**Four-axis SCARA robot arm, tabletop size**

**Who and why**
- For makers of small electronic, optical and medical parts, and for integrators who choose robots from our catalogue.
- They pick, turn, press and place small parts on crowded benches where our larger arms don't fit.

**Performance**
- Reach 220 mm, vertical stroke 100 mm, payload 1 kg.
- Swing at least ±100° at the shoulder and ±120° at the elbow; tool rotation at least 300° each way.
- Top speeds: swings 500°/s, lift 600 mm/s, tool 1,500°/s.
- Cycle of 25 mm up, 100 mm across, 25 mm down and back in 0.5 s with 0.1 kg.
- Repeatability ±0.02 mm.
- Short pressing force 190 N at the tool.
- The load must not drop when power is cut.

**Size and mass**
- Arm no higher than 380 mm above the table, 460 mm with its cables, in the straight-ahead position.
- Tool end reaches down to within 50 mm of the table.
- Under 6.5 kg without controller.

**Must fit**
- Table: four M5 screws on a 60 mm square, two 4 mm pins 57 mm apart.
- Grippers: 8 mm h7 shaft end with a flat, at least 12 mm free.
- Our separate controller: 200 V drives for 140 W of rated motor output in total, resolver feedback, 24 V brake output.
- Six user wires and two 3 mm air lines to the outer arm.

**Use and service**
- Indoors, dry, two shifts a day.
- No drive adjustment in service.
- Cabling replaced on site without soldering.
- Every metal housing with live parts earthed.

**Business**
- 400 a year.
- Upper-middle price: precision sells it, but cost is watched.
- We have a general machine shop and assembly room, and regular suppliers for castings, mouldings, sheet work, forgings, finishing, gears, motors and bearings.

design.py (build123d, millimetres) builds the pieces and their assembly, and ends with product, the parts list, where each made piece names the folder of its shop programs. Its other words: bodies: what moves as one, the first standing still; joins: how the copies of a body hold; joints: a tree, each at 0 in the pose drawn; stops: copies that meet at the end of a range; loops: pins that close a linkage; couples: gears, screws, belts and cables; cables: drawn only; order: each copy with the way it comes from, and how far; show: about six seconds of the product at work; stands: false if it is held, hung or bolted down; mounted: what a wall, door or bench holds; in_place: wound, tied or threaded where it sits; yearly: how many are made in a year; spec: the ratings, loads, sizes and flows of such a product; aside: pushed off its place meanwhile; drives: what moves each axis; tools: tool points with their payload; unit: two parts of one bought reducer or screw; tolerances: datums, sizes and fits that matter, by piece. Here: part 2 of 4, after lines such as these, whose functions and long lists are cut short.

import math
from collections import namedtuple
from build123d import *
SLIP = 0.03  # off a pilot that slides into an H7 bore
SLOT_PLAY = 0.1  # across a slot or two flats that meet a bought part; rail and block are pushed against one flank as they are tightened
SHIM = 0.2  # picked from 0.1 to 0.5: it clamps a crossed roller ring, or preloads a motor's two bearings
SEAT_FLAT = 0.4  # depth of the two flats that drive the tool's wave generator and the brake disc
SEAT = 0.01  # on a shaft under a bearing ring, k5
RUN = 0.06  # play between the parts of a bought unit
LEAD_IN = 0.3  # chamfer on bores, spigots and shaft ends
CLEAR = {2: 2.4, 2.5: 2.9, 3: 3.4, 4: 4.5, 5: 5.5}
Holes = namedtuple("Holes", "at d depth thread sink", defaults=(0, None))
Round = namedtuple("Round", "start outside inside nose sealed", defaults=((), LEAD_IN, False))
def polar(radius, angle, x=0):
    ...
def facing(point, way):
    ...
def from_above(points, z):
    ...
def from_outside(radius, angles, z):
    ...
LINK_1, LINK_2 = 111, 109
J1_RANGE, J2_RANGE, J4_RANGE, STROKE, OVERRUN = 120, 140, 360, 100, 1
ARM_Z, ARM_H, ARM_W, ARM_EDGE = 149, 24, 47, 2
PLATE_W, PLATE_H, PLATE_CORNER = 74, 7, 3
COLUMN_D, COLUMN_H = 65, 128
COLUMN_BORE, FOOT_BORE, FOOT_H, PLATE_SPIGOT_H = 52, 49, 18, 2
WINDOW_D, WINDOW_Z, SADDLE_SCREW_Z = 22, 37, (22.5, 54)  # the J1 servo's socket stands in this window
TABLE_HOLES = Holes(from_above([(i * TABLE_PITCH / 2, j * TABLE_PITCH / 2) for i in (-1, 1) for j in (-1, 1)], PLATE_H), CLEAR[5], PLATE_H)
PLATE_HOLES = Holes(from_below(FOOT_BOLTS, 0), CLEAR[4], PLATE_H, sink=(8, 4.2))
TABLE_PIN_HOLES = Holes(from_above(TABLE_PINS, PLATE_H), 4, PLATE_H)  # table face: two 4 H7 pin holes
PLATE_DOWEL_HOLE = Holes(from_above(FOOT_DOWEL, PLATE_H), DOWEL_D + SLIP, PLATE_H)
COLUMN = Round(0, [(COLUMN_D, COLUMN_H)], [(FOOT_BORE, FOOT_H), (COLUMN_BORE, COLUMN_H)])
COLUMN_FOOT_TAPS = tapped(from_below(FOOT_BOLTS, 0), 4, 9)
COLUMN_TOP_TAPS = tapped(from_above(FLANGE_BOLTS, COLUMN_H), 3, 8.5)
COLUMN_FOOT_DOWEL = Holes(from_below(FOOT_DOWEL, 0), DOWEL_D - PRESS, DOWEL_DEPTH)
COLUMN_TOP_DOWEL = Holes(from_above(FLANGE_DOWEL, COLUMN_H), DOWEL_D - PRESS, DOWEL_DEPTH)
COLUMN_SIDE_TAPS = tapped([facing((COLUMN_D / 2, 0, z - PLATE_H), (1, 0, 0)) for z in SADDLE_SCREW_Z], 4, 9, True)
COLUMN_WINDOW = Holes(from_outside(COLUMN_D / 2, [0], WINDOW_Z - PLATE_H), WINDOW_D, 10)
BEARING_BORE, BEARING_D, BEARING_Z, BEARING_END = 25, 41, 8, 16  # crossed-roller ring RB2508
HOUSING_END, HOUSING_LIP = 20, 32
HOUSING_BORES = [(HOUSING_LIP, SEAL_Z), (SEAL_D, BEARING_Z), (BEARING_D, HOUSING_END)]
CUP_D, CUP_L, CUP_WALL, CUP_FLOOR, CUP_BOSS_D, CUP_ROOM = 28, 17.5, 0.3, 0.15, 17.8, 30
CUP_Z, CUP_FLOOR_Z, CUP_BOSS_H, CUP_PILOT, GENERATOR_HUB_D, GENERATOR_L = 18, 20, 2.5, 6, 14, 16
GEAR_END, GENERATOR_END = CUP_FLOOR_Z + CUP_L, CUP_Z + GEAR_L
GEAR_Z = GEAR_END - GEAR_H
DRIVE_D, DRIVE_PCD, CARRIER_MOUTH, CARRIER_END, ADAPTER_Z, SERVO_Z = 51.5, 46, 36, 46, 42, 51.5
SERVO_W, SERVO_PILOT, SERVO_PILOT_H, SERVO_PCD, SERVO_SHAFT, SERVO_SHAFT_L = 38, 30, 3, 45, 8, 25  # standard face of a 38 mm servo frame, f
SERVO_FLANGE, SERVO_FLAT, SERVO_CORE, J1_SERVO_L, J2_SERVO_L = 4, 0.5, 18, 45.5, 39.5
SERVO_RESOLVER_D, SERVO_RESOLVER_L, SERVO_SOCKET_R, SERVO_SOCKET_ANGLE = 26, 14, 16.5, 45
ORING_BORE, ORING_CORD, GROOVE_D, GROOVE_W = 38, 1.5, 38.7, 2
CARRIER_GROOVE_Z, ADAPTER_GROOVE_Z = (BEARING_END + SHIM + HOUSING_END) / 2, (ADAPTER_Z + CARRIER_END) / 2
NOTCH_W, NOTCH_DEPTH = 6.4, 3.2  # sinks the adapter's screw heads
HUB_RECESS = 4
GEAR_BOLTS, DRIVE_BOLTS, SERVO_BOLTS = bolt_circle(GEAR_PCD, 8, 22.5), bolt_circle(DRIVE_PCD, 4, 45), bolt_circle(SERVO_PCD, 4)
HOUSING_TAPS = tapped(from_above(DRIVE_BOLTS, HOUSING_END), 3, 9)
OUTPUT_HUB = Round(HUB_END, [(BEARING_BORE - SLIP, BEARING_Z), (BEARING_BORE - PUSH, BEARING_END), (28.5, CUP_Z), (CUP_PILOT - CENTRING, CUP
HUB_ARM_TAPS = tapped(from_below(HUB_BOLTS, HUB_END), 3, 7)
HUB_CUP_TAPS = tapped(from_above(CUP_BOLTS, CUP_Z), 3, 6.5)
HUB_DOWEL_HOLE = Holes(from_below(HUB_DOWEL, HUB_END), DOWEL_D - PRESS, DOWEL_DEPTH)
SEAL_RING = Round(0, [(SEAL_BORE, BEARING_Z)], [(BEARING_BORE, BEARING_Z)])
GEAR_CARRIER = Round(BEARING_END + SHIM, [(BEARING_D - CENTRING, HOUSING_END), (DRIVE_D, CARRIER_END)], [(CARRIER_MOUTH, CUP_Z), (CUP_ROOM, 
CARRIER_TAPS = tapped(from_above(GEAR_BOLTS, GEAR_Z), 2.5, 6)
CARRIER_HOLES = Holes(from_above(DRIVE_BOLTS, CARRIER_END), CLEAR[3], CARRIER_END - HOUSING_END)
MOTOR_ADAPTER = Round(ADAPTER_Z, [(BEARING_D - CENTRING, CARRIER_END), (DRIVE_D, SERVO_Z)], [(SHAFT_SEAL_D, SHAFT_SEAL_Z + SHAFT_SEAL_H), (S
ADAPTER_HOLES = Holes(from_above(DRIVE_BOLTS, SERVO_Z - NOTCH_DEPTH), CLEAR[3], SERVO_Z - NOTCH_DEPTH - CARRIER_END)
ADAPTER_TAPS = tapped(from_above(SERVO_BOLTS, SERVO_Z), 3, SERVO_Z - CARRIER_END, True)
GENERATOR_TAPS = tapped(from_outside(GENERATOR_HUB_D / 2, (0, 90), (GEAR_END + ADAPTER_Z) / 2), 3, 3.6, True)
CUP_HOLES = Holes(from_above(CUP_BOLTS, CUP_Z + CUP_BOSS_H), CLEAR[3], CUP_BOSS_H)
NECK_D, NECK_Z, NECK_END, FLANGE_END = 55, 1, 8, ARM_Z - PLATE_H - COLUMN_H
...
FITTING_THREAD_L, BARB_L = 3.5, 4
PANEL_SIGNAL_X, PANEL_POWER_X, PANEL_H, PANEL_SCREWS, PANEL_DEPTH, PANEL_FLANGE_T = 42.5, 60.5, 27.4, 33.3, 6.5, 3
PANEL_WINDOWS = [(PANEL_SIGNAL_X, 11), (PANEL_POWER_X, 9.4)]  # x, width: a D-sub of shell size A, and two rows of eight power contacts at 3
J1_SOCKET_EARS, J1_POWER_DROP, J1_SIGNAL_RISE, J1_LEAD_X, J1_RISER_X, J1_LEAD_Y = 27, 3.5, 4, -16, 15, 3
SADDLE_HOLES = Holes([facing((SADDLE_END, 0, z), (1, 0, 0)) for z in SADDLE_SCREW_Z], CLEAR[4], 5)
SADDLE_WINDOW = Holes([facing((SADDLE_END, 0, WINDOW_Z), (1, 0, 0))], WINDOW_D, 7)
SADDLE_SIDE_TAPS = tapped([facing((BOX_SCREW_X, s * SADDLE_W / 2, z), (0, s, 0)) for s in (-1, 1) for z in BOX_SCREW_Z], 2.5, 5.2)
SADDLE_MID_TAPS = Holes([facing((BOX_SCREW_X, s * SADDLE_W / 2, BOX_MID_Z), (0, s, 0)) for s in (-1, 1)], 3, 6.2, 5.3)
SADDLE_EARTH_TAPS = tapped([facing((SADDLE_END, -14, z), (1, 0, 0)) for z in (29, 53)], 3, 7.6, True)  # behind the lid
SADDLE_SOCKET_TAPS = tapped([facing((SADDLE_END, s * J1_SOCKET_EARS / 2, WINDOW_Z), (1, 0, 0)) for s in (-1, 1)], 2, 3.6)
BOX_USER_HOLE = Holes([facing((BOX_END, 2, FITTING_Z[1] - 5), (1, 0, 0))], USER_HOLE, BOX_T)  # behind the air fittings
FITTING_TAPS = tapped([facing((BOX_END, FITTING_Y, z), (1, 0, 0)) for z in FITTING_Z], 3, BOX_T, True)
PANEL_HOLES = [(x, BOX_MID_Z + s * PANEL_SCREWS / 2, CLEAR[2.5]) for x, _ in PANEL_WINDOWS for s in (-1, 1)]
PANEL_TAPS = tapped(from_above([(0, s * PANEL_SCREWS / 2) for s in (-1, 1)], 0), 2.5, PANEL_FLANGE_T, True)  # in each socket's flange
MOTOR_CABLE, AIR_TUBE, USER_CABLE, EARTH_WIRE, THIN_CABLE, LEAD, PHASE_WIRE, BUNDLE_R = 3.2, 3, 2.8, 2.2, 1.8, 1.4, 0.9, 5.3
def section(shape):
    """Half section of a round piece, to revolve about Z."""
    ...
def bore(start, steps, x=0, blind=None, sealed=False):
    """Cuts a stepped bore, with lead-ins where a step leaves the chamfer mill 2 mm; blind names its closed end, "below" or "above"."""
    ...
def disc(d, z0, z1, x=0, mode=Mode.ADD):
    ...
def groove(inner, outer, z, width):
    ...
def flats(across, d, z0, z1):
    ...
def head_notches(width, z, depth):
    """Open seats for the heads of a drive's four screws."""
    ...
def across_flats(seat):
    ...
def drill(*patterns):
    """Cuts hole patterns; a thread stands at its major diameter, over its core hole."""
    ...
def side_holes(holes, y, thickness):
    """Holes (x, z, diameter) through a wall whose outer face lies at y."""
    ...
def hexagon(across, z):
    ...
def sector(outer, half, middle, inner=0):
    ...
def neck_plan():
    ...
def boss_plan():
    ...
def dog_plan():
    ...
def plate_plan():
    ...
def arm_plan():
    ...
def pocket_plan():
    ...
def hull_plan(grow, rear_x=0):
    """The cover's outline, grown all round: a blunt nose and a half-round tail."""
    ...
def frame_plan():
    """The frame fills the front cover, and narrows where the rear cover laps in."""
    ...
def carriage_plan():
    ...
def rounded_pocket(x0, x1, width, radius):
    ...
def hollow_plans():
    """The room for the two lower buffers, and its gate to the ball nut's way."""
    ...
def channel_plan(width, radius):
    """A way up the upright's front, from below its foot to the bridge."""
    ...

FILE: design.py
def bridge_notch_plan():
    """What is cut away behind the bridge, under the cap's falling roof."""
    with BuildSketch(Plane.XZ) as sketch:
        with Locations((BRIDGE_END, UPRIGHT_TOP)):
            RectangleRounded(UPRIGHT_W, 2 * (BRIDGE_TOP - UPRIGHT_TOP), BRIDGE_ROOT, align=Align.MIN)
    return sketch.sketch


def guard_plan(front=0):
    """A cable guard from the side; in the flat, all before the joggle lies further to the front."""
    edge = [(GUARD_REAR, GUARD_H / 2), (GUARD_STEP_X - front, GUARD_H / 2), (GUARD_STEP_X - front, GUARD_FRONT_H / 2), (GUARD_FRONT - front, GUARD_FRONT_H / 2)]
    with BuildSketch() as sketch:
        Polygon(*edge, *[(x, -z) for x, z in edge[::-1]], align=None)
        fillet(sketch.vertices(), GUARD_CORNER)
        for x, z, d in GUARD_HOLES:
            with Locations((x - front * (x < GUARD_BEND_X), z)):
                Circle(d / 2, mode=Mode.SUBTRACT)
    return sketch.sketch


def keyhole_plan(heading):
    with BuildSketch() as sketch:
        Circle(GLAND_HOLE / 2)
        Rectangle(GLAND_HOLE, LOOM_GAP, heading, (Align.MIN, Align.CENTER))
    return sketch.sketch


def guide_way_plan():
    return rounded_pocket(BLOCK_X - GUIDE_WAY_R, RAIL_X + 0.5, GUIDE_WAY_W, GUIDE_WAY_R)


def well_notch_plans():
    plans = []
    for x, y in WELL_NOTCHES:
        with BuildSketch() as sketch:
            SlotCenterPoint((SCREW_X + 0.85 * x, 0.85 * y), (SCREW_X + x, y), WELL_NOTCH_W)
        plans.append(sketch.sketch)
    return plans


def saddle_plan():
    with BuildSketch() as sketch:
        with Locations(((BOX_X + SADDLE_END) / 2, 0)):
            Rectangle(SADDLE_END - BOX_X, SADDLE_W)
        Circle(COLUMN_D / 2, mode=Mode.SUBTRACT)
    return sketch.sketch


def key_plan(play=0):
    with BuildSketch(Plane.YZ.offset(-KEY_FLOOR)) as sketch:
        with Locations((0, SPLINE_NUT_Z + SPLINE_NUT_L / 2)):
            SlotOverall(KEY_L - play, KEY_W - play, rotation=90)
    return sketch.sketch


def bracket_side():
    """(x, z) of the harness bracket's front and rear edge, from the foot up."""
    low, high = UPRIGHT_FOOT_Z + 6 * BRACKET_T, BRACKET_TOP - 6 * BRACKET_T
    return [(BRACKET_X, high), (BRACKET_FRONT, high)], [(UPRIGHT_WAIST, low), (0, low + BRACKET_SLOPE)]


def rise(plan, z0, z1, mode=Mode.ADD):
    extrude(Pos(0, 0, z0) * plan, z1 - z0, dir=(0, 0, 1), mode=mode)


# ---------------------------------------------------------------- made pieces: base
def make_base_plate():
    with BuildPart() as part:
        rise(plate_plan(), 0, PLATE_H)
        disc(FOOT_BORE - SLIP, PLATE_H, PLATE_H + PLATE_SPIGOT_H)
        levels = part.faces().filter_by(Plane.XY).sort_by(Axis.Z)
        chamfer([edge for face in levels for edge in face.outer_wire().edges()], LEAD_IN)
        drill(TABLE_HOLES, PLATE_HOLES, TABLE_PIN_HOLES, PLATE_DOWEL_HOLE)
    return part.part


def make_column():
    with BuildPart() as part:
        revolve(section(COLUMN), Axis.Z)
        drill(COLUMN_FOOT_TAPS, COLUMN_TOP_TAPS, COLUMN_FOOT_DOWEL, COLUMN_TOP_DOWEL, COLUMN_SIDE_TAPS, COLUMN_WINDOW)
    return part.part


def make_top_flange():
    with BuildPart() as part:
        revolve(section(TOP_FLANGE), Axis.Z)
        disc(COLUMN_D, NECK_END, NECK_END + LEAD_IN)
        rise(neck_plan(), NECK_Z, NECK_END)
        groove(COLUMN_D, 3 * J1_SECTOR_R, NECK_END, 2 * LEAD_IN)  # the sector's turned face
        bore(NECK_Z, HOUSING_BORES, sealed=True)
        drill(FLANGE_HOLES, FLANGE_DOWEL_HOLE, HOUSING_TAPS)
    return part.part


def make_box_saddle():
    with BuildPart() as part:
        rise(saddle_plan(), BOX_Z + BOX_T + BOX_GAP, BOX_TOP - BOX_T - BOX_GAP)
        chamfer(part.edges().filter_by(Axis.X), SADDLE_EDGE)  # clears the box's bends
        drill(SADDLE_HOLES, SADDLE_WINDOW, SADDLE_SIDE_TAPS, SADDLE_MID_TAPS, SADDLE_EARTH_TAPS, SADDLE_SOCKET_TAPS)
    return part.part


def make_junction_box():
    """A tray: the far side, with floor and roof folded from it, and the rear wall from the roof."""
    far, near, relief = BOX_W / 2, -SADDLE_W / 2, 2 * BOX_T + BOX_GAP
    with BuildPart() as part:
        with BuildSketch(Plane.YZ.offset(BOX_X)):
            for t, mode in ((0, Mode.ADD), (BOX_T, Mode.SUBTRACT)):
                with BuildLine():
                    FilletPolyline((near, BOX_Z + t), (far - t, BOX_Z + t), (far - t, BOX_TOP - t), (near, BOX_TOP - t), radius=2 * BOX_T - t)
                    Line((near, BOX_TOP - t), (near, BOX_Z + t))
                make_face(mode=mode)
        extrude(amount=BOX_END - BOX_X, dir=(1, 0, 0))
        with Locations((BOX_END, 0, BOX_TOP)):  # corner relief, and room for the rear wall's bend
            Box(2 * relief, BOX_W, 2 * relief, mode=Mode.SUBTRACT)
        with BuildSketch(Plane.XZ.offset(-near)):
            with BuildLine():
                faces = [FilletPolyline((BOX_END - relief, BOX_TOP - t), (BOX_END - t, BOX_TOP - t), (BOX_END - t, BOX_MID_Z), radius=2 * BOX_T - t) for t in (0, BOX_T)]
                for end in (0, 1):
                    Line(faces[0] @ end, faces[1] @ end)
            make_face()
        extrude(amount=far - relief - near, dir=(0, 1, 0))
        with Locations((BOX_END, near, BOX_Z + BOX_T + BOX_GAP)):  # the rear wall widens past the relief
            Box(BOX_T, SADDLE_W - BOX_GAP, BOX_TOP - BOX_Z - 4 * BOX_T - BOX_GAP, align=(Align.MAX, Align.MIN, Align.MIN))
        disc(COLUMN_D + 2 * BOX_GAP, BOX_Z, BOX_TOP, mode=Mode.SUBTRACT)
        rise(Pos(GLAND_X, 0) * keyhole_plan(180), BOX_TOP - BOX_T, BOX_TOP, Mode.SUBTRACT)
        for x, width in PANEL_WINDOWS:
            with Locations((x, far, BOX_MID_Z)):
                Box(width, 2 * BOX_T, PANEL_H, mode=Mode.SUBTRACT)
        drill(FITTING_TAPS, BOX_USER_HOLE, *side_holes(BOX_SIDE_HOLES + PANEL_HOLES, far, BOX_T))
    return part.part


def box_lid_plan():
    with BuildSketch() as sketch:
        with Locations(((BOX_X + BOX_END) / 2, BOX_MID_Z)):
            Rectangle(BOX_END - BOX_X, BOX_TOP - BOX_Z)
        *corners, top_rear = sketch.vertices().sort_by(Axis((0, 0, 0), (1, 1, 0)))
        fillet(top_rear, 2 * BOX_T)  # follows the rear wall's bend
        fillet([sketch.vertices().sort_by_distance(corner)[0] for corner in corners], 1)
        for x, z, d in BOX_SIDE_HOLES:
            with Locations((x, z)):
                Circle(d / 2, mode=Mode.SUBTRACT)
    return sketch.sketch


def make_box_lid():
    with BuildPart() as part:
        rise(box_lid_plan(), 0, BOX_T)
    return part.part


# ---------------------------------------------------------------- made pieces: swing joints
def make_output_hub():
    with BuildPart() as part:
        revolve(section(OUTPUT_HUB), Axis.Z)
        drill(HUB_ARM_TAPS, HUB_CUP_TAPS, HUB_DOWEL_HOLE)
    return part.part


def make_seal_ring():
    with BuildPart() as part:
        revolve(section(SEAL_RING), Axis.Z)
    return part.part


def make_gear_carrier():
    with BuildPart() as part:
        revolve(section(GEAR_CARRIER), Axis.Z)
        groove(GROOVE_D, BEARING_D, CARRIER_GROOVE_Z, GROOVE_W)
        drill(CARRIER_TAPS, CARRIER_HOLES)
    return part.part


def make_motor_adapter():
    with BuildPart() as part:
        revolve(section(MOTOR_ADAPTER), Axis.Z)
        groove(GROOVE_D, BEARING_D, ADAPTER_GROOVE_Z, GROOVE_W)
        head_notches(NOTCH_W, SERVO_Z, NOTCH_DEPTH)
        drill(ADAPTER_HOLES, ADAPTER_TAPS)
    return part.part


# ---------------------------------------------------------------- made pieces: first arm
def make_first_arm():
    with BuildPart() as part:
        rise(arm_plan(), 0, ARM_H)
        fillet(part.edges().filter_by(Plane.XY), ARM_EDGE)
        rise(pocket_plan(), 0, POCKET_DEPTH, Mode.SUBTRACT)
        bore(0, [(BEARING_BORE, HUB_RECESS)], blind="above")
        bore(ARM_H - HUB_RECESS, [(BEARING_BORE, ARM_H)], -LINK_1, "below")
        disc(LID_D + LID_PLAY, ARM_H - LID_T, ARM_H, mode=Mode.SUBTRACT)
        disc(LID_D + LID_PLAY, 0, LID_T, -LINK_1, Mode.SUBTRACT)
        drill(ARM_J1_HOLES, ARM_J2_HOLES, ARM_J1_DOWEL, ARM_J2_DOWEL, ARM_J1_LID_TAP, ARM_J2_LID_TAP, ARM_J1_STOP_TAP, ARM_J2_STOP_TAP, ARM_BAND_TAPS)
    return part.part


def arm_lid_plan():
    with BuildSketch() as sketch:
        Circle(LID_D / 2)
        Circle(CLEAR[3] / 2, mode=Mode.SUBTRACT)
    return sketch.sketch


def make_arm_lid():
    with BuildPart() as part:
        rise(arm_lid_plan(), 0, LID_T)
    return part.part


def end_band(screw):
    """A polished strip round one end of the first arm."""
    with BuildPart() as part:
        with BuildSketch():
            for radius, mode in ((ARM_W / 2 + BAND_T, Mode.ADD), (ARM_W / 2, Mode.SUBTRACT)):
                with BuildLine():
                    ThreePointArc((0, -radius), (radius, 0), (0, radius))
                    Polyline((0, radius), (-screw - BAND_MARGIN, radius), (-screw - BAND_MARGIN, -radius), (0, -radius))
                make_face(mode=mode)
        extrude(amount=BAND_H / 2, both=True)
        with Locations((-screw, 0, 0)):
            Cylinder(CLEAR[2] / 2, 2 * ARM_W, rotation=(90, 0, 0), mode=Mode.SUBTRACT)
    return part.part


def make_shoulder_band():
    return end_band(J1_BAND_SCREW)


def make_elbow_band():
    return end_band(J2_BAND_SCREW)


def tube(outer, inner, length):
    with BuildPart() as part:
        with BuildSketch():
            Circle(outer / 2)
            Circle(inner / 2, mode=Mode.SUBTRACT)
        extrude(amount=length)
    return part.part


SHOULDER_BUFFER = (J1_STOP_D, STOP_CORE - STOP_GRIP, J1_STOP_H)
ELBOW_BUFFER = (J2_STOP_D, STOP_CORE - STOP_GRIP, J2_STOP_H)
SHAFT_BUFFER = (COLLAR_D, SPLINE_D - STOP_GRIP, SHAFT_BUFFER_H)


def make_shoulder_buffer():
    return tube(*SHOULDER_BUFFER)


def make_elbow_buffer():
    return tube(*ELBOW_BUFFER)


def make_shaft_buffer():
    return tube(*SHAFT_BUFFER)


# ---------------------------------------------------------------- made pieces: second arm
TOOL_BORES = [(TOOL_LIP, TOOL_BEARING_Z), (TOOL_BEARING_D, DECK_Z)]
NOSE_BORES = [(TOP_LIP, TOP_BEARING_Z - SHIM), (TOP_BEARING_D, NOSE_TOP)]


def make_second_arm():
    with BuildPart() as part:
        rise(frame_plan(), COVER_Z, HOUSING_END)
        with Locations((BLOCK_X, 0, DECK_Z)):
            Box(LINK_2, COVER_W, HOUSING_END, align=(Align.MAX, Align.CENTER, Align.MIN), mode=Mode.SUBTRACT)
        rise(boss_plan(), BOSS_Z, COVER_Z)
        rise(dog_plan(), DOG_Z, BOSS_Z)
        bore(BOSS_Z, HOUSING_BORES, sealed=True)
        bore(COVER_Z, TOOL_BORES, TOOL_X)
        bore(WELL_Z, [(SPIGOT_D, DECK_Z)], SCREW_X, "below")
        for notch in well_notch_plans():
            rise(notch, WELL_Z, DECK_Z, Mode.SUBTRACT)
        rise(guide_way_plan(), DECK_Z, HOUSING_END, Mode.SUBTRACT)
        drill(HOUSING_TAPS, FRAME_MOTOR_TAPS, FRAME_PORT_TAPS, FRAME_UPRIGHT_HOLES, WELL_HOLE, FRAME_SKIRT_TAPS, FRAME_COVER_TAPS, FRAME_BONDING_TAPS)
    return part.part


def make_tool_gear_housing():
    with BuildPart() as part:
        revolve(section(TOOL_HOUSING), Axis.Z)
        Box(MOTOR_W, COVER_W, 4 * TOOL_MOTOR_Z, mode=Mode.INTERSECT)
        drill(TOOL_HOUSING_TAPS, TOOL_HOUSING_HOLES, SENSOR_TAP)
    return part.part


def make_spline_sleeve():
    with BuildPart() as part:
        revolve(section(SLEEVE), Axis.Z)
        extrude(key_plan(), -2 * KEY_W, mode=Mode.SUBTRACT)
        with Locations(Location((0, 0, MARK_Z), (0, 0, SENSOR_ANGLE))):
            Box(BOWL_D, MARK_W, BOWL_END, align=(Align.MIN, Align.CENTER, Align.MIN), mode=Mode.SUBTRACT)
        drill(SLEEVE_TAPS, CUP_PIN_HOLES)
    return part.part


def make_bearing_clamp():
    """The bright boss under the cover; its flange holds the tool bearing on the sleeve."""
    with BuildPart() as part:
        revolve(section(BEARING_CLAMP), Axis.Z)
        drill(CLAMP_HOLES)
    return part.part


def make_shaft_bush():
    with BuildPart() as part:
        revolve(section(SHAFT_BUSH), Axis.Z)
    return part.part


def make_shaft_nut():
    with BuildPart() as part:
        revolve(section(SHAFT_NUT), Axis.Z)
        disc(JOURNAL_D, SHAFT_NUT_Z, SHAFT_TOP, mode=Mode.SUBTRACT)  # M6 x 0.75
        flats(SHAFT_NUT_FLATS, SHAFT_FLANGE, TOP_BEARING_END, SHAFT_TOP)
    return part.part


def make_shaft_collar():
    with BuildPart() as part:
        revolve(section(COLLAR), Axis.Z)
        drill(COLLAR_TAPS)
    return part.part


def motor_housing(motor, *taps):
    with BuildPart() as part:
        revolve(section(housing_shape(motor)), Axis.Z)
        Box(MOTOR_W, MOTOR_W, 4 * MOTOR_H, mode=Mode.INTERSECT)
        groove(ROTOR_BOSS_D, WINDING_ROOM, (MOTOR_FLOOR + SHOULDER_Z) / 2, SHOULDER_Z - MOTOR_FLOOR)
        drill(motor_holes(motor), MOTOR_CAP_TAPS, *wiring_holes(motor), *taps)
    return part.part

def make_motor_housing():
    return motor_housing(TOOL_MOTOR)


def make_lift_motor_housing():
    return motor_housing(LIFT_MOTOR, BRAKE_TAPS)


def end_cap(motor, notch_depth=0):
    with BuildPart() as part:
        revolve(section(end_cap_shape(motor)), Axis.Z)
        Box(MOTOR_W, MOTOR_W, 4 * END_CAP_END, mode=Mode.INTERSECT)
        groove(ROTOR_BOSS_D, WINDING_ROOM, SPIGOT_Z, 2 * (MOTOR_H - MOTOR_FLOOR - SPIGOT_Z))
        groove(COIL_BORE - 0.5, COIL_D + 0.5, motor.resolver_z + COIL_H, 2 * (COIL_H + 0.2))  # room for the coil heads round the bearing's lip
        if notch_depth:
            head_notches(END_CAP_NOTCH_W, END_CAP_END, notch_depth)
        drill(END_CAP_HOLES, END_CAP_SCREW_HOLES, resolver_taps(motor))
    return part.part


def make_motor_end_cap():
    return end_cap(TOOL_MOTOR, END_CAP_NOTCH_DEPTH)


def make_lift_end_cap():
    return end_cap(LIFT_MOTOR)


def make_tool_rotor_shaft():
    with BuildPart() as part:
        revolve(section(TOOL_ROTOR), Axis.Z)
        flats(across_flats(ROTOR_END_D), ROTOR_END_D, TOOL_ROTOR.start, TOOL_ROTOR.outside[0][1])
    return part.part


def make_lift_rotor_shaft():
    with BuildPart() as part:
        revolve(section(LIFT_ROTOR), Axis.Z)
        flats(across_flats(ROTOR_END_D), ROTOR_END_D, LIFT_ROTOR.start, LIFT_ROTOR.outside[1][1])
        with Locations((0, 0, LIFT_ROTOR.start)):
            Box(DRIVE_SLOT_W, ROTOR_SHOULDER, 2 * DRIVE_SLOT_H, mode=Mode.SUBTRACT)
        disc(END_SINK_D, LIFT_ROTOR_END - END_SINK_H, LIFT_ROTOR_END, mode=Mode.SUBTRACT)
    return part.part


def make_seal_cup():
    with BuildPart() as part:
        revolve(section(SEAL_CUP), Axis.Z)
    return part.part


def make_guide_upright():
    corner = (Align.MIN, Align.CENTER, Align.MIN)
    with BuildPart() as part:
        with Locations((BLOCK_X, 0, HOUSING_END)):
            Box(UPRIGHT_BACK - BLOCK_X, UPRIGHT_W, BRIDGE_TOP - HOUSING_END, align=corner)
            Box(UPRIGHT_WAIST - BLOCK_X, UPRIGHT_FOOT_W, UPRIGHT_FOOT_Z - HOUSING_END, align=corner)
        with Locations((BRIDGE_X, 0, BRIDGE_FOOT)):
            Box(BLOCK_X - BRIDGE_X, UPRIGHT_W, BRIDGE_TOP - BRIDGE_FOOT, align=corner)
        for width, floor in ((CHANNEL_W, RAIL_X - RAIL_SEAT), (RAIL_W + SLOT_PLAY, RAIL_X)):
            extrude(channel_plan(width, BRIDGE_CORNER), floor - BRIDGE_X, mode=Mode.SUBTRACT)
        extrude(bridge_notch_plan(), UPRIGHT_W, both=True, mode=Mode.SUBTRACT)
        with Locations((UPRIGHT_WAIST, 0, 0)):
            Box(UPRIGHT_W, UPRIGHT_FOOT_W, UPRIGHT_WAIST_Z, align=corner, mode=Mode.SUBTRACT)
        drill(UPRIGHT_RAIL_TAPS, UPRIGHT_FOOT_TAPS, UPRIGHT_GUARD_TAPS)
    return part.part


def make_lift_carriage():
    with BuildPart() as part:
        rise(carriage_plan(), LEG_Z, NOSE_TOP)
        with Locations((LEG_FACE - LEG_T, 0, CARRIAGE_Z), (CARRIAGE_X, 0, NOSE_Z)):
            Box(LINK_2, COVER_W, STROKE, align=(Align.MAX, Align.CENTER, Align.MAX), mode=Mode.SUBTRACT)
        with Locations((-TAIL_X, 0, BALL_NUT_SEAT), (TAIL_X, 0, TAIL_TOP)):
            Box(LINK_2, COVER_W, STROKE, align=(Align.MIN, Align.CENTER, Align.MIN), mode=Mode.SUBTRACT)
        with Locations((LEG_FACE, 0, LEG_Z)):
            Box(LEG_LIP, GUIDE_W + SLOT_PLAY, STROKE, align=(Align.MIN, Align.CENTER, Align.MIN), mode=Mode.SUBTRACT)
        for plan in hollow_plans():
            rise(plan, CARRIAGE_Z, LIFT_BUFFER_Z, Mode.SUBTRACT)
        bore(CARRIAGE_Z, [(NUT_WAY_D, BALL_NUT_SEAT)], blind="below")
        disc(TOP_BUFFER_ROOM, TOP_BUFFER_Z, TAIL_TOP, TOP_BUFFER_X, Mode.SUBTRACT)
        bore(NOSE_Z, NOSE_BORES, NOSE_X)
        drill(BALL_NUT_TAPS, RETAINER_TAPS, LIFT_BUFFER_TAPS, TOP_BUFFER_TAP, LEG_HOLES)
    return part.part


def make_cable_guard():
    """Its foot lies on the upright's far side; turned over, it serves the near side."""
    foot, run, mitre = UPRIGHT_W / 2, (GUARD_Y - UPRIGHT_W / 2) / math.tan(math.radians(GUARD_ANGLE)), GUARD_T * math.tan(math.radians(GUARD_ANGLE / 2))
    inner = [(GUARD_BEND_X, foot), (GUARD_BEND_X - run, GUARD_Y)]
    outer = [(x + mitre, y + GUARD_T) for x, y in inner]
    with BuildPart() as part:
        with BuildSketch() as sketch:
            Polygon((GUARD_REAR, foot), (GUARD_REAR, foot + GUARD_T), *outer, (GUARD_FRONT, GUARD_Y + GUARD_T), (GUARD_FRONT, GUARD_Y), *inner[::-1], align=None)
            for corners, radius in (((outer[0], inner[1]), GUARD_T), ((inner[0], outer[1]), 2 * GUARD_T)):
                fillet([sketch.vertices().sort_by_distance(corner)[0] for corner in corners], radius)
        extrude(amount=GUARD_H, both=True)
        extrude(Plane.XZ * guard_plan(), COVER_W, both=True, mode=Mode.INTERSECT)
    return part.part


def retainer_plan():
    with BuildSketch() as sketch:
        Circle(NOSE_R)
        Circle(TOP_LIP / 2, mode=Mode.SUBTRACT)
        with Locations(*RETAINER_BOLTS):
            Circle(CLEAR[2] / 2, mode=Mode.SUBTRACT)
    return sketch.sketch


def make_bearing_retainer():
    with BuildPart() as part:
        rise(retainer_plan(), 0, RETAINER_T)
    return part.part


def bracket_half(side, top, holes, *taps):
    """One half of the arch over the elbow motor: foot, leg and roof. The conduit's gland clamps the two roofs together."""
    front, rear = bracket_side()
    with BuildPart() as part:
        with BuildSketch(Plane.YZ):
            with Locations((0, (UPRIGHT_FOOT_Z + top) / 2)):
                RectangleRounded(BRACKET_W, top - UPRIGHT_FOOT_Z, 2 * BRACKET_T)
                RectangleRounded(BRACKET_W - 2 * BRACKET_T, top - UPRIGHT_FOOT_Z - 2 * BRACKET_T, BRACKET_T, mode=Mode.SUBTRACT)
            with Locations((0, UPRIGHT_FOOT_Z)):
                Rectangle(2 * BRACKET_FOOT_Y, 4 * BRACKET_T, mode=Mode.SUBTRACT)
            with Locations((-side * BRACKET_W / 2, 0)):
                Rectangle(BRACKET_W, 2 * CAP_TOP, mode=Mode.SUBTRACT)
        extrude(amount=BRACKET_X)
        with BuildSketch(Plane.XZ):
            Polygon((BRACKET_X, 0), (UPRIGHT_WAIST, 0), *rear, (0, CAP_TOP), (BRACKET_FRONT, CAP_TOP), *front[::-1], align=None)
        extrude(amount=BRACKET_W, both=True, mode=Mode.INTERSECT)
        disc(2 * BRACKET_EYE_R, top - BRACKET_T, top)
        rise(keyhole_plan(0), top - BRACKET_T, top, Mode.SUBTRACT)
        drill(Holes(from_above([(x, y) for x, y in FOOT_SCREWS if y * side > 0], UPRIGHT_FOOT_Z + BRACKET_T), CLEAR[3], BRACKET_T), *taps)
        drill(*side_holes(holes, side * BRACKET_W / 2, BRACKET_T))
    return part.part


def make_harness_bracket():
    return bracket_half(1, BRACKET_TOP, BRACKET_HOLES, BRACKET_CAP_TAP)


def make_harness_stay():
    return bracket_half(-1, BRACKET_TOP - BRACKET_T, STAY_HOLES)


def make_front_cover():
    with BuildPart() as part:
        with BuildSketch(Plane.XY.offset(COVER_Z)):
            add(hull_plan(0))
            add(hull_plan(-COVER_T), mode=Mode.SUBTRACT)
            add(sector(COVER_W, 90 - COVER_WRAP, 0), mode=Mode.SUBTRACT)
        extrude(amount=COVER_TOP - COVER_Z)
        drill(SEAM_HOLES, NOSE_HOLE, *side_holes(FAR_SIDE_HOLES, COVER_W / 2, COVER_T))
    return part.part


def make_rear_cover():
    with BuildPart() as part:
        with BuildSketch(Plane.XY.offset(COVER_Z)):
            for radius, mode in ((REAR_R, Mode.ADD), (FRAME_R, Mode.SUBTRACT)):
                with BuildLine():
                    ThreePointArc((0, -radius), (radius, 0), (0, radius))
                    Polyline((0, radius), (-REAR_LAP, radius), (-REAR_LAP, -radius), (0, -radius))
                make_face(mode=mode)
        extrude(amount=COVER_TOP - COVER_Z)
        rise(sector(REAR_R, SKIRT_HALF, 0, FRAME_R), SKIRT_Z, COVER_Z)
        drill(SEAM_NUT_HOLES, SKIRT_HOLES, REAR_BONDING_HOLE, Holes([facing((CAP_SCREW_X, REAR_R, CAP_SCREW_Z), (0, 1, 0))], CLEAR[2.5], REAR_T))
    return part.part


def cap_body(wall=0, below=0):
    """The cap as a solid, or with a wall the room inside it: a raised rim, drafted sides, and a roof that falls to the rear."""
    z, grow = CAP_Z - below, CAP_RIM - wall + below * math.tan(math.radians(CAP_STAGES[0][1]))
    with BuildPart() as body:
        for end, angle in CAP_STAGES:
            extrude(Pos(0, 0, z) * hull_plan(grow, CAP_REAR_X), end - z, taper=angle)
            z, grow = end, grow - (end - z) * math.tan(math.radians(angle))
        with BuildSketch(Plane.XZ):
            with BuildLine():
                crest = Line((2 * TOOL_X, CAP_TOP - wall), (CAP_CREST_X, CAP_TOP - wall))
                roof = JernArc(crest @ 1, crest % 1, CAP_ROOF_R - wall, -CAP_ROOF_ANGLE)
                tail = JernArc(roof @ 1, roof % 1, CAP_TAIL_R - wall, -CAP_TAIL_ANGLE)
                Polyline(tail @ 1, ((tail @ 1).X, 2 * CAP_TOP), (2 * TOOL_X, 2 * CAP_TOP), crest @ 0)
            make_face()
        extrude(amount=COVER_W, both=True, mode=Mode.SUBTRACT)
        roof_faces = [f for f in body.faces() if f.normal_at().Z > 0.6]
        edges = [e for f in roof_faces for e in f.edges()]
        fillet([e for e in edges if sum(e.is_same(other) for other in edges) == 1], CAP_EDGE - wall)
    return body.part


def make_cap():
    with BuildPart() as part:
        add(cap_body())
        add(cap_body(CAP_WALL, below=1), mode=Mode.SUBTRACT)
        disc(CAP_HOLE_D, BRACKET_TOP, CAP_TOP, mode=Mode.SUBTRACT)
        drill(CAP_HOLES)
    return part.part


# ---------------------------------------------------------------- bought parts
def turned(start, outside, inside=(), *holes):
    with BuildPart() as part:
        revolve(section(Round(start, outside, inside)), Axis.Z)
        drill(*holes)
    return part.part


def ring(outer, inner, z0, z1, *holes):
    return turned(z0, [(outer, z1)], [(inner, z1)], *holes)


def bearing_rings(inner, outer, z0, z1, rollers=False):
    pitch, size, rings = (inner + outer) / 2, (outer - inner) / 7, []
    for faces, play, mode in (((pitch - size, inner), 0, Mode.ADD), ((outer, pitch + size), RUN / 2, Mode.SUBTRACT)):
        with BuildPart() as part:
            revolve(section(Round(z0, [(faces[0], z1)], [(faces[1], z1)])), Axis.Z)
            with BuildSketch(Plane.XZ), Locations((pitch / 2, (z0 + z1) / 2)):
                RegularPolygon(size + play, 4) if rollers else Circle(size + play)
            revolve(axis=Axis.Z, mode=mode)
        rings.append(part.part)
    return rings


def make_cap_screw(d, length):
    """ISO 4762."""
    head, key = {2: (3.8, 1.5), 2.5: (4.5, 2), 3: (5.5, 2.5), 4: (7, 3), 5: (8.5, 4)}[d]
    with BuildPart() as part:
        disc(head, 0, d)
        disc(d, -length, 0)
        rims = part.edges().filter_by(GeomType.CIRCLE).sort_by(Axis.Z)
        chamfer([rims[0], rims[-1]], d / 10)
        extrude(hexagon(key, d), -0.55 * d, mode=Mode.SUBTRACT)
    return part.part


def make_button_screw(d, length):
    """ISO 7380; M2 is the pan head of ISO 7045."""
    head, height, rim, key = {2: (4, 1.6, 0.7, 1.3), 2.5: (4.7, 1.4, 0.2, 1.5), 3: (5.7, 1.65, 0.25, 2), 4: (7.6, 2.2, 0.33, 2.5)}[d]
    with BuildPart() as part:
        with BuildSketch(Plane.XZ):
            with BuildLine():
                Polyline((0.7 * key, height), (0, height), (0, -length), (0.4 * d, -length), (d / 2, d / 10 - length), (d / 2, 0), (head / 2, 0), (head / 2, rim))
                RadiusArc((0.7 * key, height), (head / 2, rim), 0.6 * head)
            make_face()
        revolve(axis=Axis.Z)
        extrude(hexagon(key, height), -0.6 * height, mode=Mode.SUBTRACT)
    return part.part


def make_low_head_screw(length):
    """M2 with an ultra-low head."""
    with BuildPart() as part:
        disc(4, 0, LOW_HEAD_H)
        disc(2, -length, 0)
        chamfer(part.edges().filter_by(GeomType.CIRCLE).sort_by(Axis.Z)[0], 0.2)
        extrude(hexagon(1.3, LOW_HEAD_H), -1.2, mode=Mode.SUBTRACT)
    return part.part


def make_set_screw(d, length):
    """ISO 4026."""
    with BuildPart() as part:
        revolve(section(Round(-length, [(d, 0)])), Axis.Z)
        extrude(hexagon(d / 2, 0), -d / 2, mode=Mode.SUBTRACT)
    return part.part


def make_nut(d, across, height):
    with BuildPart() as part:
        extrude(hexagon(across, 0), height)
        with BuildSketch(Plane.XZ):
            Polygon((d / 2, 0), (0.48 * across, 0), (0.48 * across + 0.85 * height, height / 2), (0.48 * across, height), (d / 2, height), align=None)
        revolve(axis=Axis.Z, mode=Mode.INTERSECT)
    return part.part


def make_clinch_nut():
    with BuildPart() as part:
        disc(CLINCH_D + CLINCH_KNURL, -CLINCH_SHANK, 0)
        disc(4.4, 0, CLINCH_H)
        disc(2, -CLINCH_SHANK, CLINCH_H, mode=Mode.SUBTRACT)
    return part.part


def make_shim(seat, inner):
    return tube(seat - 0.1, inner, SHIM)


def make_o_ring():
    with BuildPart() as part:
        Torus((ORING_BORE + ORING_CORD) / 2, ORING_CORD / 2)
    return part.part


def make_lip_seal(shaft, outer, height):
    """Drawn free: the rubber case is 0.2 over its bore, the lip 0.4 under its shaft."""
    with BuildPart() as part:
        revolve(section(Round(0, [(outer + 0.2, height)], [(shaft + 1, height - 1), (shaft - 0.4, height)])), Axis.Z)
        groove(shaft + 2.6, outer - 2.2, height, height)
    return part.part


def cup(floor_z):
    """The thin cup of a strain wave gear; its teeth are left out."""
    disc(CUP_D, floor_z, floor_z + CUP_L)
    disc(CUP_D - 2 * CUP_WALL, floor_z + CUP_FLOOR, floor_z + CUP_L, mode=Mode.SUBTRACT)


def make_flexspline():
    with BuildPart() as part:
        cup(CUP_FLOOR_Z)
        disc(CUP_BOSS_D, CUP_Z, CUP_Z + CUP_BOSS_H)
        disc(CUP_PILOT, CUP_Z, GEAR_END, mode=Mode.SUBTRACT)
        drill(CUP_HOLES)
    return part.part


def make_tool_flexspline():
    with BuildPart() as part:
        cup(TOOL_CUP_FLOOR_Z)
        disc(CUP_BOSS_D - SLIP, TOOL_CUP_Z, TOOL_CUP_FLOOR_Z + 0.5)
        disc(SPLINE_NUT_D, TOOL_CUP_Z, TOOL_GEAR_END, mode=Mode.SUBTRACT)
        drill(CUP_PIN_HOLES._replace(d=CUP_PIN_D + SLIP))
    return part.part


CAM_D = CUP_D - 2 * CUP_WALL - RUN


def make_wave_generator():
    return turned(GENERATOR_END - GENERATOR_L, [(GENERATOR_HUB_D, GEAR_Z - 2.5), (20, GEAR_Z), (CAM_D, GEAR_END), (GENERATOR_HUB_D, GENERATOR_END)], [(SERVO_SHAFT, GENERATOR_END)], GENERATOR_TAPS)


def flatted_bore(z0, z1):
    """For the two flats of a rotor shaft."""
    with BuildSketch() as sketch:
        Circle(ROTOR_END_D / 2)
        Rectangle(ROTOR_END_D - 2 * SEAT_FLAT, 2 * ROTOR_END_D, mode=Mode.INTERSECT)
    rise(sketch.sketch, z0, z1, Mode.SUBTRACT)


def oldham_keys(angle):
    with BuildSketch() as sketch:
        Circle(OLDHAM_D / 2 - LEAD_IN)
        Rectangle(OLDHAM_D, OLDHAM_KEY_W - SEAT, angle, mode=Mode.INTERSECT)
        Circle(GENERATOR_HUB_D / 2 + 1, mode=Mode.SUBTRACT)
    return sketch.sketch


def make_tool_generator_hub():
    with BuildPart() as part:
        revolve(section(Round(TOOL_HUB_Z, [(OLDHAM_D, OLDHAM_Z), (GENERATOR_HUB_D, TOOL_GEAR_END - CIRCLIP_T), (CIRCLIP_D, TOOL_GEAR_END)])), Axis.Z)
        rise(oldham_keys(0), OLDHAM_Z, OLDHAM_Z + OLDHAM_KEY_H)
        flatted_bore(TOOL_HUB_Z, TOOL_GEAR_END)
    return part.part


def make_tool_coupling_ring():
    """The Oldham ring slides one way on the hub's keys, and the cam slides across it."""
    with BuildPart() as part:
        revolve(section(Round(OLDHAM_Z, [(OLDHAM_D, TOOL_GEAR_Z)], [(GENERATOR_HUB_D + 2 * OLDHAM_FLOAT, TOOL_GEAR_Z)])), Axis.Z)
        with Locations(Location((0, 0, OLDHAM_Z)), Location((0, 0, TOOL_GEAR_Z), (0, 0, 90))):
            Box(2 * OLDHAM_D, OLDHAM_KEY_W, 2 * (OLDHAM_KEY_H + RUN), mode=Mode.SUBTRACT)
    return part.part


def make_tool_wave_generator():
    bores = [(GENERATOR_HUB_D + 2 * OLDHAM_FLOAT, TOOL_GEAR_END - CIRCLIP_T - RUN), (CIRCLIP_D + 2 * OLDHAM_FLOAT, TOOL_GEAR_END)]
    with BuildPart() as part:
        revolve(section(Round(TOOL_GEAR_Z, [(CAM_D, TOOL_GEAR_END)], bores)), Axis.Z)
        rise(oldham_keys(90), TOOL_GEAR_Z - OLDHAM_KEY_H, TOOL_GEAR_Z)
    return part.part


def make_brake_disc():
    with BuildPart() as part:
        revolve(section(Round(DISC_Z, [(DISC_D, DISC_END)])), Axis.Z)
        flatted_bore(DISC_Z, DISC_END)
    return part.part


def plug_nose(kind):
    return kind.w - 3, kind.t - 2


def socket_shell(kind, mouth=Location()):
    """A keyed socket, open toward +z, with a window for the plug's barb."""
    top, (width, thickness) = (Align.CENTER, Align.CENTER, Align.MAX), plug_nose(kind)
    with Locations(mouth):
        Box(kind.w, kind.t, SOCKET_H, align=top)
        Box(width + 0.1, thickness + 0.1, PLUG_DEPTH + 0.2, align=top, mode=Mode.SUBTRACT)
        with Locations((width / 2, 0, 0)):
            Box(1.5, 1.1, PLUG_DEPTH + 0.2, align=top, mode=Mode.SUBTRACT)
        with Locations((0, kind.t / 2, -2)):
            Box(3, kind.t, 2.4, align=top, mode=Mode.SUBTRACT)


def make_socket(kind):
    with BuildPart() as part:
        with Locations((0, (EAR_T - kind.t) / 2, EAR_W / 2 - SOCKET_H)):
            Box(kind.ears + EAR_W, EAR_T, EAR_W)
            with GridLocations(kind.ears, 0, 2, 1):
                Cylinder(CLEAR[2] / 2, EAR_T, rotation=(90, 0, 0), mode=Mode.SUBTRACT)
        socket_shell(kind)
    return part.part


def make_auxiliary_socket():
    """Its ears have threaded inserts, so that it is screwed on from outside the bracket."""
    with BuildPart() as part:
        with Locations(*[(k * AUXILIARY.ears / 2, 0, EAR_W / 2 - SOCKET_H) for k in (-1, 1)]):
            Box(EAR_W, AUXILIARY.t, EAR_W)
        socket_shell(AUXILIARY)
        drill(AUXILIARY_TAPS)
    return part.part


def make_plug(kind):
    top, (width, thickness) = (Align.CENTER, Align.CENTER, Align.MAX), plug_nose(kind)
    with BuildPart() as part:
        Box(kind.w - 1, kind.t - 0.4, PLUG_H, align=(Align.CENTER, Align.CENTER, Align.MIN))
        Box(width, thickness, PLUG_DEPTH, align=top)
        with Locations((width / 2, 0, 0)):  # key
            Box(1.3, 0.9, PLUG_DEPTH, align=top)
        with BuildSketch(Plane.YZ):  # barb
            Polygon((thickness / 2, -4.2), (thickness / 2 + PLUG_BARB, -2.4), (thickness / 2 + PLUG_BARB, -2.05), (thickness / 2, -2.05), align=None)
        extrude(amount=1.3, both=True)
    return part.part


# the mouths of the power socket and the signal socket: on the J2 servo's end, and in the socket on the J1 servo's leads
J2_MOUTHS = [Location((*polar(SERVO_SOCKET_R, a), J2_SERVO_L), (0, 0, a - 90)) for a in (-SERVO_SOCKET_ANGLE, SERVO_SOCKET_ANGLE)]
J1_MOUTHS = [Location((0, -J1_POWER_DROP, EAR_T), (0, 0, 180)), Location((0, J1_SIGNAL_RISE, EAR_T))]


def make_j1_socket():
    """It passes the window edgewise on its leads, and is screwed to the saddle."""
    with BuildPart() as part:
        with BuildSketch():
            Rectangle(J1_SOCKET_EARS + EAR_W, EAR_W + 1)
            with GridLocations(J1_SOCKET_EARS, 0, 2, 1):
                Circle(CLEAR[2] / 2, mode=Mode.SUBTRACT)
        extrude(amount=EAR_T)
        for kind, mouth in zip((POWER, SIGNAL), J1_MOUTHS):
            socket_shell(kind, mouth)
    return part.part


def make_servo_case(length, mouths=()):
    with BuildPart() as part:
        with BuildSketch():
            Rectangle(SERVO_W, SERVO_W, rotation=45)
            Circle(DRIVE_D / 2, mode=Mode.INTERSECT)
        extrude(amount=SERVO_FLANGE)
        with BuildSketch():
            RegularPolygon(SERVO_W / 2, 8, major_radius=False, rotation=22.5)
        extrude(amount=length)
        revolve(section(Round(-SERVO_PILOT_H, [(SERVO_PILOT - SLIP, 1)])), Axis.Z)
        disc(SERVO_SHAFT + SLIP, -SERVO_PILOT_H, length, mode=Mode.SUBTRACT)
        disc(SERVO_CORE + 0.6, 8 - RUN, length - 8 + RUN, mode=Mode.SUBTRACT)
        for kind, mouth in zip((POWER, SIGNAL), mouths):
            socket_shell(kind, mouth)
        drill(Holes(from_above(SERVO_BOLTS, SERVO_FLANGE), CLEAR[3], SERVO_FLANGE))
    return part.part


def make_servo_rotor(length):
    with BuildPart() as part:
        revolve(section(Round(-SERVO_SHAFT_L, [(SERVO_SHAFT - SLIP, 8), (SERVO_CORE, length - 8), (SERVO_SHAFT - SLIP, length + 9)])), Axis.Z)
        with Locations(*from_outside(SERVO_SHAFT / 2, (0, 90), -SERVO_SHAFT_L)):  # flats for the set screws, short of the seal
            Box(33, 33, 2 * SERVO_FLAT, mode=Mode.SUBTRACT)
    return part.part


def make_servo_resolver():
    with BuildPart() as part:
        disc(SERVO_RESOLVER_D, 0, SERVO_RESOLVER_L)
        fillet(part.edges().sort_by(Axis.Z)[-1], 3)
        disc(SERVO_SHAFT + 1, 0, 10, mode=Mode.SUBTRACT)
    return part.part


def make_stator():
    top = STACK_END + WINDING_H
    return turned(STACK_Z - WINDING_H, [(WINDING_D, STACK_Z), (STATOR_D - BOND, STACK_END), (WINDING_D, top)], [(WINDING_BORE, STACK_Z), (STATOR_BORE, STACK_END), (WINDING_BORE, top)])


def make_winding_cap(*holes):
    """As it lies on the lower end winding."""
    with BuildPart() as part:
        disc(WINDING_D + 2 * INSULATION, STACK_Z - WINDING_H - INSULATION, STACK_Z)
        disc(WINDING_BORE - 2 * INSULATION, 0, STACK_Z, mode=Mode.SUBTRACT)
        groove(WINDING_BORE - BOND, WINDING_D + BOND, STACK_Z, 2 * WINDING_H)
        drill(*holes)
    return part.part


def make_magnet_ring():
    return turned(STACK_Z, [(MAGNET_D, STACK_END)], [(MAGNET_COLLAR + 0.4, MAGNET_STOP_Z), (MAGNET_BORE, STACK_END)])


def make_resolver_stator():
    """With the motor's rotor held by a direct current, it is turned in its slots to zero and then tightened."""
    with BuildPart() as part:
        revolve(section(Round(0, [(COIL_D, COIL_H), (RESOLVER_D - SLIP, RESOLVER_SEAT), (RESOLVER_FLANGE, RESOLVER_SEAT + RESOLVER_FLANGE_T), (COIL_D, RESOLVER_H)],
                              [(COIL_BORE, COIL_H), (RESOLVER_ROTOR + 0.8, RESOLVER_H)])), Axis.Z)
        slot = Edge.make_circle(RESOLVER_PCD / 2, start_angle=-RESOLVER_TRIM, end_angle=RESOLVER_TRIM)
        with BuildSketch(Plane.XY.offset(RESOLVER_SEAT)):
            with PolarLocations(0, len(RESOLVER_BOLTS)):
                SlotArc(slot, CLEAR[2])
        extrude(amount=RESOLVER_FLANGE_T, mode=Mode.SUBTRACT)
    return part.part


def make_brake_body():
    with BuildPart() as part:
        revolve(section(Round(BRAKE_Z, [(BRAKE_D, BRAKE_Z + BRAKE_H)], [(LIFT_MOTOR.pilot, BRAKE_RECESS_Z), (BRAKE_RECESS_D, BRAKE_Z + BRAKE_H)])), Axis.Z)
        disc(DISC_D + 0.6, DISC_Z - 0.1, DISC_END + 0.1, mode=Mode.SUBTRACT)  # room of the friction disc, released
        drill(BRAKE_HOLES)
    return part.part

def make_ball_screw():
    """The ball track is left out."""
    with BuildPart() as part:
        revolve(section(Round(SCREW_END_TAP.at[0].position.Z, [(JOURNAL_D - SEAT, DRIVE_SLOT_Z), (SCREW_D, SCREW_TOP)])), Axis.Z)
        flats(DRIVE_SLOT_W - SLIP, SCREW_D, DRIVE_SLOT_Z, DRIVE_SLOT_Z + DRIVE_SLOT_H + 0.2)
        extrude(hexagon(SCREW_KEY, SCREW_TOP), -SCREW_KEY, mode=Mode.SUBTRACT)
        drill(SCREW_END_TAP)
    return part.part


def make_ball_nut():
    with BuildPart() as part:
        revolve(section(Round(BALL_NUT_TOP - BALL_NUT_L, [(BALL_NUT_D, BALL_NUT_SEAT), (BALL_NUT_FLANGE, BALL_NUT_TOP)], [(SCREW_D + RUN, BALL_NUT_TOP)])), Axis.Z)
        flats(BALL_NUT_FLATS, BALL_NUT_FLANGE, BALL_NUT_TOP - BALL_NUT_L, BALL_NUT_TOP)
        drill(BALL_NUT_HOLES)
    return part.part


def make_well_cover():
    with BuildPart() as part:
        disc(WELL_COVER_D, 0, WELL_COVER_T)
    return part.part


def rail_plan(play=0):
    """The rail's section, with a ball groove in each side."""
    with BuildSketch() as sketch:
        with Locations((RAIL_X - RAIL_H / 2, 0)):
            Rectangle(RAIL_H + play, RAIL_W + play)
        with Locations(*[(RAIL_X - RAIL_H + 1.8, s * RAIL_W / 2) for s in (-1, 1)]):
            Circle(0.9 - play / 2, mode=Mode.SUBTRACT)
    return sketch.sketch


def make_guide_rail():
    with BuildPart() as part:
        rise(rail_plan(), RAIL_Z, RAIL_Z + RAIL_L)
        drill(RAIL_HOLES)
    return part.part


def make_guide_block():
    with BuildPart() as part:
        with Locations((GUIDE_X + GUIDE_H / 2, 0, GUIDE_Z)):
            Box(GUIDE_H, GUIDE_W, GUIDE_L)
        rise(rail_plan(RUN), RAIL_Z, RAIL_Z + RAIL_L, Mode.SUBTRACT)
        drill(GUIDE_TAPS)
    return part.part


def ball_tracks(d, z0, z1, mode):
    with Locations(*[(0, s * SPLINE_D / 2, (z0 + z1) / 2) for s in (-1, 1)]):
        Cylinder(d / 2, z1 - z0, mode=mode)


def make_spline_shaft():
    d, neck = SPLINE_D - SLIP, COLLAR_Z + COLLAR_H / 2
    with BuildPart() as part:
        revolve(section(Round(TIP_Z, [(d, neck - 1.3), (COLLAR_NECK, neck + 1.3), (d, NOSE_Z), (JOURNAL_D - SEAT, SHAFT_NUT_Z - 1), (JOURNAL_D, SHAFT_TOP)], [(SPLINE_BORE, SHAFT_TOP)])), Axis.Z)
        ball_tracks(1.6, COLLAR_Z + COLLAR_H, NOSE_Z, Mode.SUBTRACT)
        with Locations((SPLINE_D / 2, 0, TIP_FLAT_Z)):
            Box(2 * TIP_FLAT_DEPTH, SPLINE_D, TIP_FLAT_L, mode=Mode.SUBTRACT)
    return part.part


def make_spline_nut():
    top = SPLINE_NUT_Z + SPLINE_NUT_L
    with BuildPart() as part:
        revolve(section(Round(SPLINE_NUT_Z, [(SPLINE_NUT_D - SLIP, top)], [(SPLINE_D + SLIP, top)])), Axis.Z)
        ball_tracks(1.6 - RUN, SPLINE_NUT_Z + 3, top - 3, Mode.ADD)
        extrude(key_plan(), -KEY_W, mode=Mode.SUBTRACT)
    return part.part


def make_spline_key():
    with BuildPart() as part:
        extrude(key_plan(SEAT), -KEY_W)
    return part.part


def make_gland():
    with BuildPart() as part:
        revolve(section(Round(-GLAND_THREAD_L, [(GLAND_THREAD, 0), (GLAND_FLANGE, GLAND_FLANGE_H), (GLAND_NECK, GLAND_H - GLAND_SHOULDER)])), Axis.Z)
        disc(GLAND_D, GLAND_NECK_END, GLAND_H)
        levels = part.faces().filter_by(Plane.XY).sort_by(Axis.Z)
        chamfer(levels[-2].outer_wire().edges(), 0.8)
        fillet(part.edges().sort_by(Axis.Z)[-1], GLAND_SHOULDER)
        bore(-GLAND_THREAD_L, [(GLAND_BORE, GLAND_SEAT), (CONDUIT_D + 0.4, GLAND_H)])
        drill(GLAND_WINDOW)
    return part.part


def make_air_fitting():
    """Panel fitting: hexagon, round body and release collar outside, M3 through the wall, a barb inside."""
    with BuildPart() as part:
        extrude(hexagon(FITTING_FLATS, 0), FITTING_HEX_H)
        revolve(section(Round(0, [(5.6, FITTING_H - 2.5), (4.2, FITTING_H - 1.5), (5, FITTING_H)])), Axis.Z)
        disc(3, -FITTING_THREAD_L, 0)
        disc(2.4, -FITTING_THREAD_L - BARB_L, 0)
        disc(1.4, -FITTING_THREAD_L - BARB_L, FITTING_H, mode=Mode.SUBTRACT)
        disc(AIR_TUBE, 0.5, FITTING_H, mode=Mode.SUBTRACT)
    return part.part


def make_air_nipple():
    with BuildPart() as part:
        extrude(hexagon(4.5, 0), 2.5)
        disc(3, -3, 0)
        disc(2.4, 0, 7)
        disc(1.4, -3, 7, mode=Mode.SUBTRACT)
    return part.part


def make_cable_tie(span, sheet):
    """A closed loop through two holes of a sheet, round one layer of lines; its back lies on y = 0."""
    loop = sheet + TIE_ROOM
    with BuildPart() as part:
        with BuildSketch(Plane.YZ), Locations((-loop / 2, span / 2)):
            RectangleRounded(loop + 2 * TIE_T, span + TIE_T, 1.5 * TIE_T)
            RectangleRounded(loop, span - TIE_T, TIE_T / 2, mode=Mode.SUBTRACT)
        extrude(amount=TIE_W / 2, both=True)
        with Locations((0, 1 - loop, -1.7)):  # head
            Box(4.5, 4.5, 3.5)
    return part.part


def make_robot_socket(width, flange):
    """A socket for a window of this width; its flange lies behind the wall."""
    with BuildPart() as part:
        with BuildSketch():
            RectangleRounded(flange, PANEL_SCREWS + 6, 1)
        extrude(amount=-PANEL_FLANGE_T)
        with BuildSketch(Plane.XY.offset(-PANEL_DEPTH)):
            RectangleRounded(width - 0.4, PANEL_H - 0.4, 1)
        extrude(amount=PANEL_DEPTH + 8)
        with BuildSketch() as mouth:
            Rectangle(width - 2, PANEL_H - 2)
            chamfer(mouth.vertices().group_by(Axis.X)[0], 2)  # key
        extrude(amount=8, mode=Mode.SUBTRACT)
        drill(PANEL_TAPS)
    return part.part


def make_user_socket():
    return turned(-USER_L, [(USER_D, -1.5), (USER_FLANGE, 0), (USER_D, USER_THREAD_L)], (), Holes([Pos(0, 0, USER_THREAD_L)], 6, 6))


def make_ring_nut():
    with BuildPart() as part:
        revolve(section(Round(0, [(USER_FLANGE + 0.5, USER_NUT_H)])), Axis.Z)
        disc(USER_D, 0, USER_NUT_H, mode=Mode.SUBTRACT)
        with Locations((0, 0, USER_NUT_H)):  # slots for its driver
            Box(2 * USER_FLANGE, 1, USER_NUT_H / 2, mode=Mode.SUBTRACT)
    return part.part


LUG_T, LUG_REACH, LUG_H, WASHER_T, MOTOR_LUG_L, MOTOR_LUG_BARREL = 0.6, 5.5, 7, 0.4, 5, 2


def make_toothed_washer():
    with BuildPart() as part:
        with BuildSketch():
            Circle(3)
            Circle(1.6, mode=Mode.SUBTRACT)
            with PolarLocations(3, 9):
                Rectangle(1.4, 0.4, mode=Mode.SUBTRACT)
        extrude(amount=WASHER_T)
    return part.part


def make_earth_lug():
    """Ring terminal with an upright barrel."""
    with BuildPart() as part:
        with BuildSketch():
            Circle(3)
            Rectangle(LUG_REACH, 3, align=(Align.MIN, Align.CENTER))
            Circle(1.6, mode=Mode.SUBTRACT)
        extrude(amount=LUG_T)
        disc(3.4, 0, LUG_H, LUG_REACH)
    return part.part


def make_motor_lug():
    """Ring terminal with a flat barrel."""
    with BuildPart() as part:
        with BuildSketch():
            Circle(2.25)
            Rectangle(MOTOR_LUG_L, MOTOR_LUG_BARREL, align=(Align.MIN, Align.CENTER))
            Circle(1.1, mode=Mode.SUBTRACT)
        extrude(amount=LUG_T)
        with Locations((MOTOR_LUG_L, 0, 0)):
            Box(2.5, MOTOR_LUG_BARREL, MOTOR_LUG_BARREL, align=(Align.MAX, Align.CENTER, Align.MIN))
    return part.part


# ---------------------------------------------------------------- places
SHOULDER = Location((0, 0, ARM_Z), (180, 0, 0))
ARM = Location((0, 0, ARM_Z))
ELBOW = Location((-LINK_1, 0, ARM_Z + ARM_H))
SWINGS = [SHOULDER, ELBOW]
SERVOS = [joint * Pos(0, 0, SERVO_Z) for joint in SWINGS]
TOOL, LIFT = (ELBOW * Pos(x, 0, 0) for x in (TOOL_X, SCREW_X))
MOTORS = [LIFT * Location((0, 0, LIFT_MOTOR_Z), (0, 180, 0)), TOOL * Pos(0, 0, TOOL_MOTOR_Z)]
STATORS = [place * motor.upright for place, motor in zip(MOTORS, (LIFT_MOTOR, TOOL_MOTOR))]
RESOLVERS = [place * Pos(0, 0, motor.resolver_z) for place, motor in zip(MOTORS, (LIFT_MOTOR, TOOL_MOTOR))]
GLANDS = [Pos(GLAND_X, 0, BOX_TOP), ELBOW * Pos(0, 0, BRACKET_TOP)]
J1_SOCKET = Plane((SADDLE_END, 0, WINDOW_Z), x_dir=(0, 1, 0), z_dir=(1, 0, 0)).location
# J1 to J4; on the frameless motors the mouths face up, power on the near side and signals on the far
POWER_MOUTHS, SIGNAL_MOUTHS = ([J1_SOCKET * J1_MOUTHS[k], SERVOS[1] * J2_MOUTHS[k],
                                *[place * Location((0, s * (MOTOR_W + kind.t) / 2, MOTOR_EAR_Z + SOCKET_H - EAR_W / 2), (0, 0, 90 - 90 * s)) for place in STATORS]]
                               for k, s, kind in ((0, -1, POWER), (1, 1, SIGNAL)))
PANEL_SOCKETS = [Location((x, SADDLE_W / 2, BOX_MID_Z), (-90, 0, 0)) for x, _ in PANEL_WINDOWS]
AUXILIARY_Y = BRACKET_W / 2 - BRACKET_T - AUXILIARY.t / 2
AUXILIARY_MOUTHS = [ELBOW * Plane((BRACKET_X, AUXILIARY_Y, z), x_dir=(0, 0, -1), z_dir=(-1, 0, 0)).location for z in (BRAKE_SOCKET_Z, SENSOR_SOCKET_Z)]
LUGS = [*[Plane(at.position, x_dir=(0, 0, -1), z_dir=(1, 0, 0)).location for at in SADDLE_EARTH_TAPS.at], ELBOW * Location((*EARTH_POINT, DECK_Z), (0, 0, EARTH_ANGLE))]
MOTOR_LUGS = [place * Plane(MOTOR_EARTH_TAP.at[0].position, x_dir=(-1, 0, 0), z_dir=(0, -1, 0)).location for place in STATORS]
SENSOR = TOOL * from_outside(SENSOR_R, [SENSOR_ANGLE], SENSOR_Z)[0]


def seats(places, holes, lift=0):
    """Where the screws of a hole pattern bear, on each copy of its piece."""
    return [place * mouth * Pos(0, 0, lift - (holes.sink[1] if holes.sink else 0)) for place in places for mouth in holes.at]


def backs(place, holes, wall):
    """Where the nuts of a hole pattern bear, behind the wall."""
    return [at * Rot(180, 0, 0) for at in seats([place], holes, -wall)]
